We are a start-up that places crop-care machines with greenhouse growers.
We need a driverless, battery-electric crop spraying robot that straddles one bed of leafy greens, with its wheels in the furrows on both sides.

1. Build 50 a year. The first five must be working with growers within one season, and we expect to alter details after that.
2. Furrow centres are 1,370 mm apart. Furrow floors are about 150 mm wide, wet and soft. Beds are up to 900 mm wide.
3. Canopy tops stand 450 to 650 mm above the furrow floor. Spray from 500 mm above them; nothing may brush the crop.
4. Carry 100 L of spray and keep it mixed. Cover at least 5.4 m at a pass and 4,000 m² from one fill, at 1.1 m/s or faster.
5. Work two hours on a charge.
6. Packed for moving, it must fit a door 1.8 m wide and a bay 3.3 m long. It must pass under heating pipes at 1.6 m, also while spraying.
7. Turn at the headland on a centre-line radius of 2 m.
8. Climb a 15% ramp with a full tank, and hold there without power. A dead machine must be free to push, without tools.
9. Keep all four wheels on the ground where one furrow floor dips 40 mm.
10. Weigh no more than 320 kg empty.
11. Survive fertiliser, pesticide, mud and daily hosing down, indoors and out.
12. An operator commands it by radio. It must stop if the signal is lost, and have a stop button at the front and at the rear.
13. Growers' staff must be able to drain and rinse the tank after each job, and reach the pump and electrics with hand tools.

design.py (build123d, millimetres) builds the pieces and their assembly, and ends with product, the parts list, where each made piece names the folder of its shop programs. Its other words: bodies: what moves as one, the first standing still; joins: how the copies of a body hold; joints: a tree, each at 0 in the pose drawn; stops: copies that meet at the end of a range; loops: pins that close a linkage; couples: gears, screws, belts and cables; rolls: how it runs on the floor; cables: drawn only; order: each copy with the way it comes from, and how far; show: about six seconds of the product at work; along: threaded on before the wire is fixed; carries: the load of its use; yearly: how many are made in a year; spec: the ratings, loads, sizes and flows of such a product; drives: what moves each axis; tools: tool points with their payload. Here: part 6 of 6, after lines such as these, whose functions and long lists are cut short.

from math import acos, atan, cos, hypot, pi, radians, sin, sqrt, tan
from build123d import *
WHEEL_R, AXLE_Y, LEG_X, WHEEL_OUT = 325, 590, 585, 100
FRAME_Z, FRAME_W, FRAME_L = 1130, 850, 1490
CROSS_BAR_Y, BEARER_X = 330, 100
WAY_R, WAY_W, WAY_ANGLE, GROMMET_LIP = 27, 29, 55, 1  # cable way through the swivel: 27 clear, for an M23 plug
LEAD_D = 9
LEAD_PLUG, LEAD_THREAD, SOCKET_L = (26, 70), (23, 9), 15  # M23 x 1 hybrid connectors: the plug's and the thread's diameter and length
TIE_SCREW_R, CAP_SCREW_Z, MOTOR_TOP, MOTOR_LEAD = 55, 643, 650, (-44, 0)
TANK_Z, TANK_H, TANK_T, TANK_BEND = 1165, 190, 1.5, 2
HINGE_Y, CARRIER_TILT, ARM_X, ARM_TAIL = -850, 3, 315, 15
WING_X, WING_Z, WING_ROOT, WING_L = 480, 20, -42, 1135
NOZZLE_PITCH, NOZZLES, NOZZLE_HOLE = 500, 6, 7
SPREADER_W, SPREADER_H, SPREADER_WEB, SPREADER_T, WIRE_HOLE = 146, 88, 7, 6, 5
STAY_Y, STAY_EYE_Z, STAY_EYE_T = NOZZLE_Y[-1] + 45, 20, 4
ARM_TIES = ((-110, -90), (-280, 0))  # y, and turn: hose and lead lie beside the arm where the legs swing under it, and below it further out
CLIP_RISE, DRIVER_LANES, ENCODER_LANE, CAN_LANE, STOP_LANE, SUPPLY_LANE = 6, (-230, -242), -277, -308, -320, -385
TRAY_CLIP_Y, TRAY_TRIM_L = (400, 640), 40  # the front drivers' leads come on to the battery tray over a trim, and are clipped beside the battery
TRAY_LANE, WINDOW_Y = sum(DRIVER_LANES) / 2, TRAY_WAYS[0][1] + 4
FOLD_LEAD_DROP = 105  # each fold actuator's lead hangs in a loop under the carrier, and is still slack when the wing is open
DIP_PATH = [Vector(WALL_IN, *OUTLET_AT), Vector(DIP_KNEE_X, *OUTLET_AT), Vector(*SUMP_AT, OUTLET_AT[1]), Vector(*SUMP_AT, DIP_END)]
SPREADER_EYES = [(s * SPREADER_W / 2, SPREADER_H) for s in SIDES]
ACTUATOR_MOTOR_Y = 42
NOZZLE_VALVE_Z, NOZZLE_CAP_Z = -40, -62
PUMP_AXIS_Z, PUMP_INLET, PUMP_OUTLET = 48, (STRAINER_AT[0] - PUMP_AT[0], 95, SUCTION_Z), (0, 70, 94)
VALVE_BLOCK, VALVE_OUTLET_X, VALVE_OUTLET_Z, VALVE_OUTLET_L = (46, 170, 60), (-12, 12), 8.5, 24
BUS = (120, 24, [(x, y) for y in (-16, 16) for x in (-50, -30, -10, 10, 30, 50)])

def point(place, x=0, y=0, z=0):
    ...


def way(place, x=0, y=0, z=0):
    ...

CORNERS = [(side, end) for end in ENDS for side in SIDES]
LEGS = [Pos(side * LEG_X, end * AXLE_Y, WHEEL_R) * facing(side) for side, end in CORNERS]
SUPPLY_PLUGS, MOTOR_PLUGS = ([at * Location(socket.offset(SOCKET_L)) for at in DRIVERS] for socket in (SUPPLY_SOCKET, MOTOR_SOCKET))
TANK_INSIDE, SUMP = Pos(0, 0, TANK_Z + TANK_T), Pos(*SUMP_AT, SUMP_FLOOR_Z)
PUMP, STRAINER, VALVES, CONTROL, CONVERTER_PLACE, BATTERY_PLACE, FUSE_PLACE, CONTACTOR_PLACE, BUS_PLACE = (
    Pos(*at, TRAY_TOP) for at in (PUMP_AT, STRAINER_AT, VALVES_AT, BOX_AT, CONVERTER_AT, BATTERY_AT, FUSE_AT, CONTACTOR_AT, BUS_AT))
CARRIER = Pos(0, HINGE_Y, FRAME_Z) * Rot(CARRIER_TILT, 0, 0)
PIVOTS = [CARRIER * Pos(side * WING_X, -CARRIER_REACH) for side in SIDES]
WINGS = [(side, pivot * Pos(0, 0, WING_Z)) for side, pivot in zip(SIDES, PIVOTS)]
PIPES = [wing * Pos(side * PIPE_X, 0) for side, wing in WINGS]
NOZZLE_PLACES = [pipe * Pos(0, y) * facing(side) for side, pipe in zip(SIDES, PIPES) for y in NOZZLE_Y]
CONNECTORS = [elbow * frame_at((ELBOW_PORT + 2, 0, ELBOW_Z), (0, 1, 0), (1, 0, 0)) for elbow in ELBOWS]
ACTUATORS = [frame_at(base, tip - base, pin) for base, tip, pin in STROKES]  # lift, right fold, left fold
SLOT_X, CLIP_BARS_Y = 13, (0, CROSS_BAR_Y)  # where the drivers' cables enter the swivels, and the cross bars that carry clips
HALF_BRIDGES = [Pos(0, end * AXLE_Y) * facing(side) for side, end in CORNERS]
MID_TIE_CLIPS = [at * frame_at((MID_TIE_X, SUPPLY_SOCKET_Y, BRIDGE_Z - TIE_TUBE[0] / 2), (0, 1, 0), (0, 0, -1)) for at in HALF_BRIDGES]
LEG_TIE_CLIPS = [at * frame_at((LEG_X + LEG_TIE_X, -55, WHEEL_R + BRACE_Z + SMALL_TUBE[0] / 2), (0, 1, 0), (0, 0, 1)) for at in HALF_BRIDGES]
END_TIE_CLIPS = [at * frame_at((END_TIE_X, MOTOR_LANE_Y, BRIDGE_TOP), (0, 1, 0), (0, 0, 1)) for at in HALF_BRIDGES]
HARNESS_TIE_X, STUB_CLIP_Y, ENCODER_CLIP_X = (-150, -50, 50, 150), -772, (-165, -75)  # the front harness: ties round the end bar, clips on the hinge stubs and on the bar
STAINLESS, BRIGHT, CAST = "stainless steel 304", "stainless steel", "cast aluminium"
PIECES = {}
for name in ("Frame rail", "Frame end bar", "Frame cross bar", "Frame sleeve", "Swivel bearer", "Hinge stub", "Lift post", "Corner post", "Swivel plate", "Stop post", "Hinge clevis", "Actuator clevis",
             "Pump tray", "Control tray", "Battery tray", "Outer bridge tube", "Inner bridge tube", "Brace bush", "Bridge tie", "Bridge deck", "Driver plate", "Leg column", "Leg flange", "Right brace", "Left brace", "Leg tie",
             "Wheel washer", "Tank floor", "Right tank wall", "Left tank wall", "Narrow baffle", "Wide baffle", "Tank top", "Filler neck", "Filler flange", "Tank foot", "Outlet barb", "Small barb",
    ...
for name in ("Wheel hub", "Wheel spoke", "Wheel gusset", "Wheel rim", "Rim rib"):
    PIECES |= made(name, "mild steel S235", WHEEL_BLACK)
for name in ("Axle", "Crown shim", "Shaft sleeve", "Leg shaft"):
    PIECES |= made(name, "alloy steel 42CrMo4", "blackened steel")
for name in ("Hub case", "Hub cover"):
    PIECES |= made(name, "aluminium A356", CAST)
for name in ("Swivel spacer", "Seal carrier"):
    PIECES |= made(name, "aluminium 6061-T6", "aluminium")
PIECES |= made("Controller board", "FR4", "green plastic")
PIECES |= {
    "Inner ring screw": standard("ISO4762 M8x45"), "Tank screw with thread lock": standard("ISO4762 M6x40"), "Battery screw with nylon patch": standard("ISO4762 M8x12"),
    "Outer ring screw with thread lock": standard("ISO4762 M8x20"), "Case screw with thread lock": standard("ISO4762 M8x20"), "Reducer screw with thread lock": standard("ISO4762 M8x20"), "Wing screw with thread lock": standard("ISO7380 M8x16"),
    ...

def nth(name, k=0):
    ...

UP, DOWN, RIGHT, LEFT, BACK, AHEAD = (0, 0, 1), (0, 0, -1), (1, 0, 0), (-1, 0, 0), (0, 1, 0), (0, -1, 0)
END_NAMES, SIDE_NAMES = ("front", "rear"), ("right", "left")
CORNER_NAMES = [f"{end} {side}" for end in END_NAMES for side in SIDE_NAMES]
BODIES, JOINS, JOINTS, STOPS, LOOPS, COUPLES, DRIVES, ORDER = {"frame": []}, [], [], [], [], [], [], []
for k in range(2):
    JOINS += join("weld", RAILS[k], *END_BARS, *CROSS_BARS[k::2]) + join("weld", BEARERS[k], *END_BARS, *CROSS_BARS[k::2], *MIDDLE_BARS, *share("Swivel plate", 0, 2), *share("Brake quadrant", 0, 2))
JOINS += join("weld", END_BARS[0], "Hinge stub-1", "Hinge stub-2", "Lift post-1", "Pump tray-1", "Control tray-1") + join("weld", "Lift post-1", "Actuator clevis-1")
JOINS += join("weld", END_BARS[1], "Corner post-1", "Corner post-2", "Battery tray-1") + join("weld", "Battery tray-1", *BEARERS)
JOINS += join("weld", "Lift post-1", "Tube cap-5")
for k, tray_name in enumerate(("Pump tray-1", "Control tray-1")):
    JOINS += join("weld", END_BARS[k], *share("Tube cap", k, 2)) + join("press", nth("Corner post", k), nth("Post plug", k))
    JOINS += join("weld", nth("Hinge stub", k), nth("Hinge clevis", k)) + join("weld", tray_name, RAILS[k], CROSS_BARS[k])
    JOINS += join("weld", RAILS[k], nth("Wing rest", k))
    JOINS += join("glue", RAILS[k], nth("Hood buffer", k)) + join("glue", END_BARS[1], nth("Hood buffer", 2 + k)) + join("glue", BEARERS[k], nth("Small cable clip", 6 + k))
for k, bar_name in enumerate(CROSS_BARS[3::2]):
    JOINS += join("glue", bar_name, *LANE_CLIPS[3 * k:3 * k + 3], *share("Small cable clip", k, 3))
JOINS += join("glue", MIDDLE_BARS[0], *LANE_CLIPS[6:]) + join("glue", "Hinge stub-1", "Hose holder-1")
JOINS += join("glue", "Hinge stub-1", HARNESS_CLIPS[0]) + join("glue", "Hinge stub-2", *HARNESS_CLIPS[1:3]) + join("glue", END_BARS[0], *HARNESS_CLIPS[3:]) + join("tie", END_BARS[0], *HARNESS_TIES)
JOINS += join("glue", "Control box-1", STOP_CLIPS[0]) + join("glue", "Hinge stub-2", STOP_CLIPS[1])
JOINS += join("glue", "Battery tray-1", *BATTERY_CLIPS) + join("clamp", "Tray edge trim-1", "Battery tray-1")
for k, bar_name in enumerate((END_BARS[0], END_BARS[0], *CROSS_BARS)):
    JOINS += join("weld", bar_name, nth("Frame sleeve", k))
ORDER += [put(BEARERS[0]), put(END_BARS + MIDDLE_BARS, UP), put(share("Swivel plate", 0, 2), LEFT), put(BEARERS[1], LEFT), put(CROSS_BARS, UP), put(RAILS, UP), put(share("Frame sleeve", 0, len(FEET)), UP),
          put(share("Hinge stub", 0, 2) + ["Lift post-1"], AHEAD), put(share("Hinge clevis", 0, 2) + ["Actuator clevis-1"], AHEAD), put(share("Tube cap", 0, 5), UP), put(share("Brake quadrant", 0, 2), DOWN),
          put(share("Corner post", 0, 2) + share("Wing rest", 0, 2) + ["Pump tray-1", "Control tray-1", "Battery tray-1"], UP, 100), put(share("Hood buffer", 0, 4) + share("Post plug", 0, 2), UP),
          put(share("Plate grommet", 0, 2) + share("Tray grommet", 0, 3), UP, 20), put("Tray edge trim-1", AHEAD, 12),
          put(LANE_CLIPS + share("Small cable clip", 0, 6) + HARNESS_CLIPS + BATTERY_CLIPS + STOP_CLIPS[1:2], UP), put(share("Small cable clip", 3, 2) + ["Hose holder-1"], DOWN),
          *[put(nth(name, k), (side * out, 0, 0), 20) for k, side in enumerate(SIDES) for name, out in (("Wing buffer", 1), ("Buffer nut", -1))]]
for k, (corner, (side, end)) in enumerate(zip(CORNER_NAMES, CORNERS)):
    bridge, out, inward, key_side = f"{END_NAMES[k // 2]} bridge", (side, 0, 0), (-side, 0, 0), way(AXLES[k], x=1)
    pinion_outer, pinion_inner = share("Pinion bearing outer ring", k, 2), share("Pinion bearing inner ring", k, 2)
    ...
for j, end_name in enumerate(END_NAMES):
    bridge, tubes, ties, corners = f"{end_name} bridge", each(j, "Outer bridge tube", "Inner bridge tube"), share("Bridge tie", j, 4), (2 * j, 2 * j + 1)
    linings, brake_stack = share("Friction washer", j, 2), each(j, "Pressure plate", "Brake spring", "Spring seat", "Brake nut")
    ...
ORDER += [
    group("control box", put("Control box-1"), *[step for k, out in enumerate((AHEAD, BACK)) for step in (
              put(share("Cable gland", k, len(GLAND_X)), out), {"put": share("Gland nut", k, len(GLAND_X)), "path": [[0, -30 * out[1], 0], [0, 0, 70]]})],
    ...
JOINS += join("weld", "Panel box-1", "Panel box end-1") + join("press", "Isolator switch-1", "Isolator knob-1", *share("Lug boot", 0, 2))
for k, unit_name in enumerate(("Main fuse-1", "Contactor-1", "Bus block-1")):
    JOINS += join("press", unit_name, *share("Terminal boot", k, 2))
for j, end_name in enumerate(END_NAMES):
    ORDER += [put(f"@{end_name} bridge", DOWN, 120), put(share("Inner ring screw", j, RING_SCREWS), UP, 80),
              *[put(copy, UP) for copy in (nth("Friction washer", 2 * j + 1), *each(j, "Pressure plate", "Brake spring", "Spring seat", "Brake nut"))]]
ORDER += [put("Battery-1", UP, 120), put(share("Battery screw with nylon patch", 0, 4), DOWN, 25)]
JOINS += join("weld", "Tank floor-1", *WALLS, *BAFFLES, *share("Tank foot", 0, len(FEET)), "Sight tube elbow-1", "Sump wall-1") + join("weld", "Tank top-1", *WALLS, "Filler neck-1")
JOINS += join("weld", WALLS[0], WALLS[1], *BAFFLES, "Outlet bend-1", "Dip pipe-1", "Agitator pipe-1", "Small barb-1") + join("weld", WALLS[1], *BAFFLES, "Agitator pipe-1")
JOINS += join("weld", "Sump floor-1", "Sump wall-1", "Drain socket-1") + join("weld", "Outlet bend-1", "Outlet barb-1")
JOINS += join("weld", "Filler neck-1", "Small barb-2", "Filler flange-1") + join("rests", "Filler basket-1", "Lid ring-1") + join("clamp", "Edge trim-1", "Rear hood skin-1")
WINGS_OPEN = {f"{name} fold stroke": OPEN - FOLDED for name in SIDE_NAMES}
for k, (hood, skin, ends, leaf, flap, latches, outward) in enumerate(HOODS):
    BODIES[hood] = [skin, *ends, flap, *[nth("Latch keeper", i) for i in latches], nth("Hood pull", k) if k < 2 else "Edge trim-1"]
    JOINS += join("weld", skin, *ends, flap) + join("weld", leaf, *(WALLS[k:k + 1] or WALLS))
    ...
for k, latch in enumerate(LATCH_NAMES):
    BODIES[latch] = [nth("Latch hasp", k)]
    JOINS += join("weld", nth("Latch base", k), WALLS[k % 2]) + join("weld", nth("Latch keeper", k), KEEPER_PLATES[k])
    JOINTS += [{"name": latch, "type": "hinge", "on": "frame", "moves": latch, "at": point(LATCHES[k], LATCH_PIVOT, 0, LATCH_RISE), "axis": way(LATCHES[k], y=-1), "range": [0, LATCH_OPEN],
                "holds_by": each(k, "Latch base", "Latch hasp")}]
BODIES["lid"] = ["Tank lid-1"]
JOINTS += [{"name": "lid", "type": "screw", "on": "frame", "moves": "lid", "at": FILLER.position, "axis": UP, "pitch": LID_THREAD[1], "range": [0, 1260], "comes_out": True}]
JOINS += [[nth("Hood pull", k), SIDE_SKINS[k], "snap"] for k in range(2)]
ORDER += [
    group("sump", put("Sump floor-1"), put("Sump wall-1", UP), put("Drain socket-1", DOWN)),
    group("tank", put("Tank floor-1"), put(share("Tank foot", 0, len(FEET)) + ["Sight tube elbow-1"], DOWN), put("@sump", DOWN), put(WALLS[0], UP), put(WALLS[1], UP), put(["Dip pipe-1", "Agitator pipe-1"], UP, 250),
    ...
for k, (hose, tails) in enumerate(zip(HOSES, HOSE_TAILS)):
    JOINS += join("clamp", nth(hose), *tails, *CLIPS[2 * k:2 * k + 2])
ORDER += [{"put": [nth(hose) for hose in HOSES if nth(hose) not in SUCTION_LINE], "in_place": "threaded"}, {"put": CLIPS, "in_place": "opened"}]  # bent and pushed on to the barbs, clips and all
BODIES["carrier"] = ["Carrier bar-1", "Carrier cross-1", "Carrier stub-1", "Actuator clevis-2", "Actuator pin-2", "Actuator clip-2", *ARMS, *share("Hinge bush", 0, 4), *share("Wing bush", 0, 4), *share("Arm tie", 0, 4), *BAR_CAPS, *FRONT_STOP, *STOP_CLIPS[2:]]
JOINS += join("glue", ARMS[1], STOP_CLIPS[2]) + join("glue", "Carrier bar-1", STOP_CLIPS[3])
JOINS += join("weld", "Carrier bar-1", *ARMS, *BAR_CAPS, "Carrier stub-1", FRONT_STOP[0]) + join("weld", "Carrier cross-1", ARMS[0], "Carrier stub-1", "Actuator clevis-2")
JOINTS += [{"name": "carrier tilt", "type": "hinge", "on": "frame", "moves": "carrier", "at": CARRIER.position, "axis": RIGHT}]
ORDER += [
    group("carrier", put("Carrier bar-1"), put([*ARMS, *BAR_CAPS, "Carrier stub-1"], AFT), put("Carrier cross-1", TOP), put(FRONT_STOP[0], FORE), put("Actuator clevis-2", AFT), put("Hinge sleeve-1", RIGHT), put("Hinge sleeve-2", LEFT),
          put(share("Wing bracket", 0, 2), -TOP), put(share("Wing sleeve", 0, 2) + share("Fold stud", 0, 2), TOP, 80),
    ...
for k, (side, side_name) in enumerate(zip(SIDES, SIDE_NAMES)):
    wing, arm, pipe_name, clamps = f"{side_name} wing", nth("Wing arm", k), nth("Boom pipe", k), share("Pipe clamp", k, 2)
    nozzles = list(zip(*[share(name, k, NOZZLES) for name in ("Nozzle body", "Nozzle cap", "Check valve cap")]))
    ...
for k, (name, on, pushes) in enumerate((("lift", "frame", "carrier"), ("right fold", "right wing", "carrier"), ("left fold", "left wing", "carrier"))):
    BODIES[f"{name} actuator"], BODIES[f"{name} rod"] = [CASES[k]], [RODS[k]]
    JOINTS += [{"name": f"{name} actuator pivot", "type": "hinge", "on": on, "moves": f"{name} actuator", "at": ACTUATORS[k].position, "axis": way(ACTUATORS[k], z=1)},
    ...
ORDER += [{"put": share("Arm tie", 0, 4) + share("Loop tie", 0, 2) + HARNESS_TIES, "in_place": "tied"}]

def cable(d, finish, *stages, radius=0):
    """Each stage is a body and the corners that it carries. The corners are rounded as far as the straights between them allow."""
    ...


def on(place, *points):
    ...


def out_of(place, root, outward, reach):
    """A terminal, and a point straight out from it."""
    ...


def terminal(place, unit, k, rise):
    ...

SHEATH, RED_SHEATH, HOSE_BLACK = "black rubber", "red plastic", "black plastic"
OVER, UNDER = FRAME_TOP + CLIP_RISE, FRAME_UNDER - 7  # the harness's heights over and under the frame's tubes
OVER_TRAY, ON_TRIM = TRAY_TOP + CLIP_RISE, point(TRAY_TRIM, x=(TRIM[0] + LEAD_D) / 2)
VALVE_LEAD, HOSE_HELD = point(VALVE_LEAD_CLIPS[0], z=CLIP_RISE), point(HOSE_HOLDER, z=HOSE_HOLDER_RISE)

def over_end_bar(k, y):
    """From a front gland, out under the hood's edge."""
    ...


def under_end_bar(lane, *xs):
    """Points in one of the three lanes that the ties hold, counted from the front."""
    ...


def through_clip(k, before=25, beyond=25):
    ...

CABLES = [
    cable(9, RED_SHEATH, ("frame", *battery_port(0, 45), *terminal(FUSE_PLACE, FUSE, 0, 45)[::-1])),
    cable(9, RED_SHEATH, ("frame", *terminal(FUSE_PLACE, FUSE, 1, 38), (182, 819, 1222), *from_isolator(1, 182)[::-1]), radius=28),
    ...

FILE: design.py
# To each driver through its swivel, and on to the motor.
for k, (side, end) in enumerate(CORNERS):
    bridge, half, slot = f"{END_NAMES[k // 2]} bridge", HALF_BRIDGES[k], (SLOT_X * side, end * (AXLE_Y + WAY_R - 3))
    supply_tail, motor_tail = (point(plugs[k], z=LEAD_PLUG[1] - LEAD_THREAD[1]) for plugs in (SUPPLY_PLUGS, MOTOR_PLUGS))
    if end < 0:
        lane = DRIVER_LANES[k]
        along_tray = [(lane, y, z) for y, z in ((TRAY_CLIP_Y[1] + 20, OVER_TRAY), (TRAY_CLIP_Y[0] - 10, OVER_TRAY), (ON_TRIM.Y, ON_TRIM.Z), (CROSS_BAR_Y + 10, OVER))]
        way_in = [*terminal(BUS_PLACE, BUS, 1 - k, 50 - 12 * k), (lane, 755 + 14 * k, 1228 - 12 * k), *along_tray, (lane, -50 - 20 * k, OVER), (slot[0], -250 - 25 * k, OVER), (*slot, OVER)]
    else:
        way_in = [*terminal(BUS_PLACE, BUS, 6 - k, 42), (slot[0] * 1.5, WINDOW_Y, 1220), (slot[0], WINDOW_Y, FRAME_Z + 4), (*slot, FRAME_Z + 4)]
    under_tie, past_driver, over_tie = (point(clip[k], z=CLIP_RISE) for clip in (MID_TIE_CLIPS, END_TIE_CLIPS, LEG_TIE_CLIPS))
    out, turn_x = way(half, x=1), motor_tail.X - side * 32
    CABLES += [
        cable(LEAD_D, SHEATH, ("frame", *way_in), (bridge, (*slot, under_tie.Z), under_tie - out * 30, under_tie + out * 36, supply_tail - out * 24, supply_tail), radius=30),
        cable(LEAD_D, SHEATH, (bridge, motor_tail, (turn_x, motor_tail.Y, motor_tail.Z), (turn_x, past_driver.Y, past_driver.Z), past_driver + out * 45, over_tie - out * 35, over_tie + out * 30,
                               *on(half, (590, 15, 1050), (615, -85, 1050), (541, -105, 1062)), *out_of(LEGS[k], (*MOTOR_LEAD, MOTOR_TOP), UP, 89)[::-1]), radius=35)]

for k, (side, wing_at) in enumerate(WINGS):
    wing, outlet = f"{SIDE_NAMES[k]} wing", out_of(VALVES, (VALVE_OUTLET_X[k], -VALVE_BLOCK[1] / 2 - VALVE_OUTLET_L, VALVE_OUTLET_Z), AHEAD, 84)
    arm_x, (beside_y, under_y) = side * ARM_X, [y for y, _ in ARM_TIES]
    if side > 0:
        hose_in = [*outlet, (360, -850, 1150)]
        lead_in = [*over_end_bar(1, STUB_CLIP_Y), through_clip(1)[1], (-198, -762, UNDER - 1), *under_end_bar(0, -168, 168), (198, -756, UNDER - 1), *through_clip(0), (342, -850, FRAME_Z - 8)]
    else:
        hose_in = [*outlet, HOSE_HELD + (27, 0, 0), HOSE_HELD - (115, 0, 0), (50, -800, 1154), (-38, -800, 1218), (-160, -800, 1143), (-262, -815, UNDER + 8)]
        lead_in = [*over_end_bar(0, STUB_CLIP_Y - 20), through_clip(2)[1], (-288, -855, FRAME_Z - 12)]
    spare_loop = [(side * x, y, z) for x, y, z in ((37, -22, -8), (39, -122, -72), (42, -85, -205), (48, 22, -150), (51, -28, -36), (51, -85, -2), (60, -165, -52), (150, -340, -14))]
    CABLES += [
        cable(12, HOSE_BLACK, ("frame", *hose_in), ("carrier", *on(CARRIER, (arm_x + 21, beside_y + 45, 0), (arm_x + 21, beside_y - 45, 0), (arm_x + 20, under_y + 80, -23), (arm_x, under_y + 30, -21),
                                                                   (arm_x, under_y - 25, -21), (side * (ARM_X + 3), -365, -36)), point(PIVOTS[k], -side * 75, -45, -36)),
              (wing, *on(wing_at, *spare_loop), *out_of(CONNECTORS[k], (0, 0, 27), (side, 0, 0), 55)[::-1]), radius=150),
        cable(5, SHEATH, ("frame", *lead_in), ("carrier", *on(CARRIER, (arm_x + 17.5, beside_y + 55, -8.5), (arm_x + 17.5, beside_y - 40, -8.5), (arm_x + 17, under_y + 105, -19),
                                                             (arm_x - 8.5, under_y + 60, -17.5), (arm_x - 8.5, under_y - 15, -17.5), (arm_x - 12, under_y - 45, -55)), point(PIVOTS[k], -side * 35, 45, -FOLD_LEAD_DROP)),
              (wing, *on(wing_at, (0, 80, -30), (0, 115, -30))), (f"{SIDE_NAMES[k]} fold actuator", *on(ACTUATORS[1 + k], (175, 0, -ACTUATOR_MOTOR_Y), (143, 0, -ACTUATOR_MOTOR_Y))), radius=25),
        *[cable(2, BRIGHT, (wing, point(wing_at, x, WING_L + SPREADER_T / 2, z), point(PIPES[k], 0, STAY_Y - STAY_EYE_T / 2, STAY_EYE_Z))) for x, z in SPREADER_EYES]]

product = {
    "name": "Greenhouse crop spraying robot",
    "yearly": 50,
    "pieces": PIECES,
    "bodies": BODIES,
    "joins": JOINS,
    "joints": JOINTS,
    "stops": STOPS,
    "loops": LOOPS,
    "couples": COUPLES,
    "drives": DRIVES,
    "tools": [{"on": "Tank floor-1", "at": (0, -100, TANK_Z + TANK_H / 2), "payload_kg": 100}],  # the load is the liquid in the tank
    "rolls": {"along": AHEAD, "wheels": [[f"{corner} wheel", nth("Tyre", k)] for k, corner in enumerate(CORNER_NAMES)]},
    "cables": CABLES,
    "order": ORDER,
    "carries": [{"on": ["Tank floor-1"], "newtons": 1000}],  # 100 L of spray
    "show": [
        {"move": WINGS_OPEN, "seconds": 2},
        {"move": {"lift stroke": 40}, "seconds": 1},
        {"move": {"roll": 1200}, "seconds": 2.5, "steady": True},
        {"move": {"lift stroke": -50, "front steering": 15, "rear steering": -15}, "seconds": 1.5},
    ],
    "spec": {"grams": 240000, "volts": 48, "watts": 980, "run_hours": 2, "use": "vehicle, outdoor, wet", "flows": [
        {"of": "water", "bar": 0, "in": point(TANK_INSIDE, *DIP_PATH[-1]) + (0, 0, 3), "out": point(PUMP, *PUMP_INLET) + (0, 3, 0), "bore": 12},
        {"of": "water", "bar": 5, "in": point(CONNECTORS[0], z=10), "out": point(NOZZLE_PLACES[NOZZLES - 1], z=NOZZLE_CAP_Z - 12), "bore": 5}]},
}
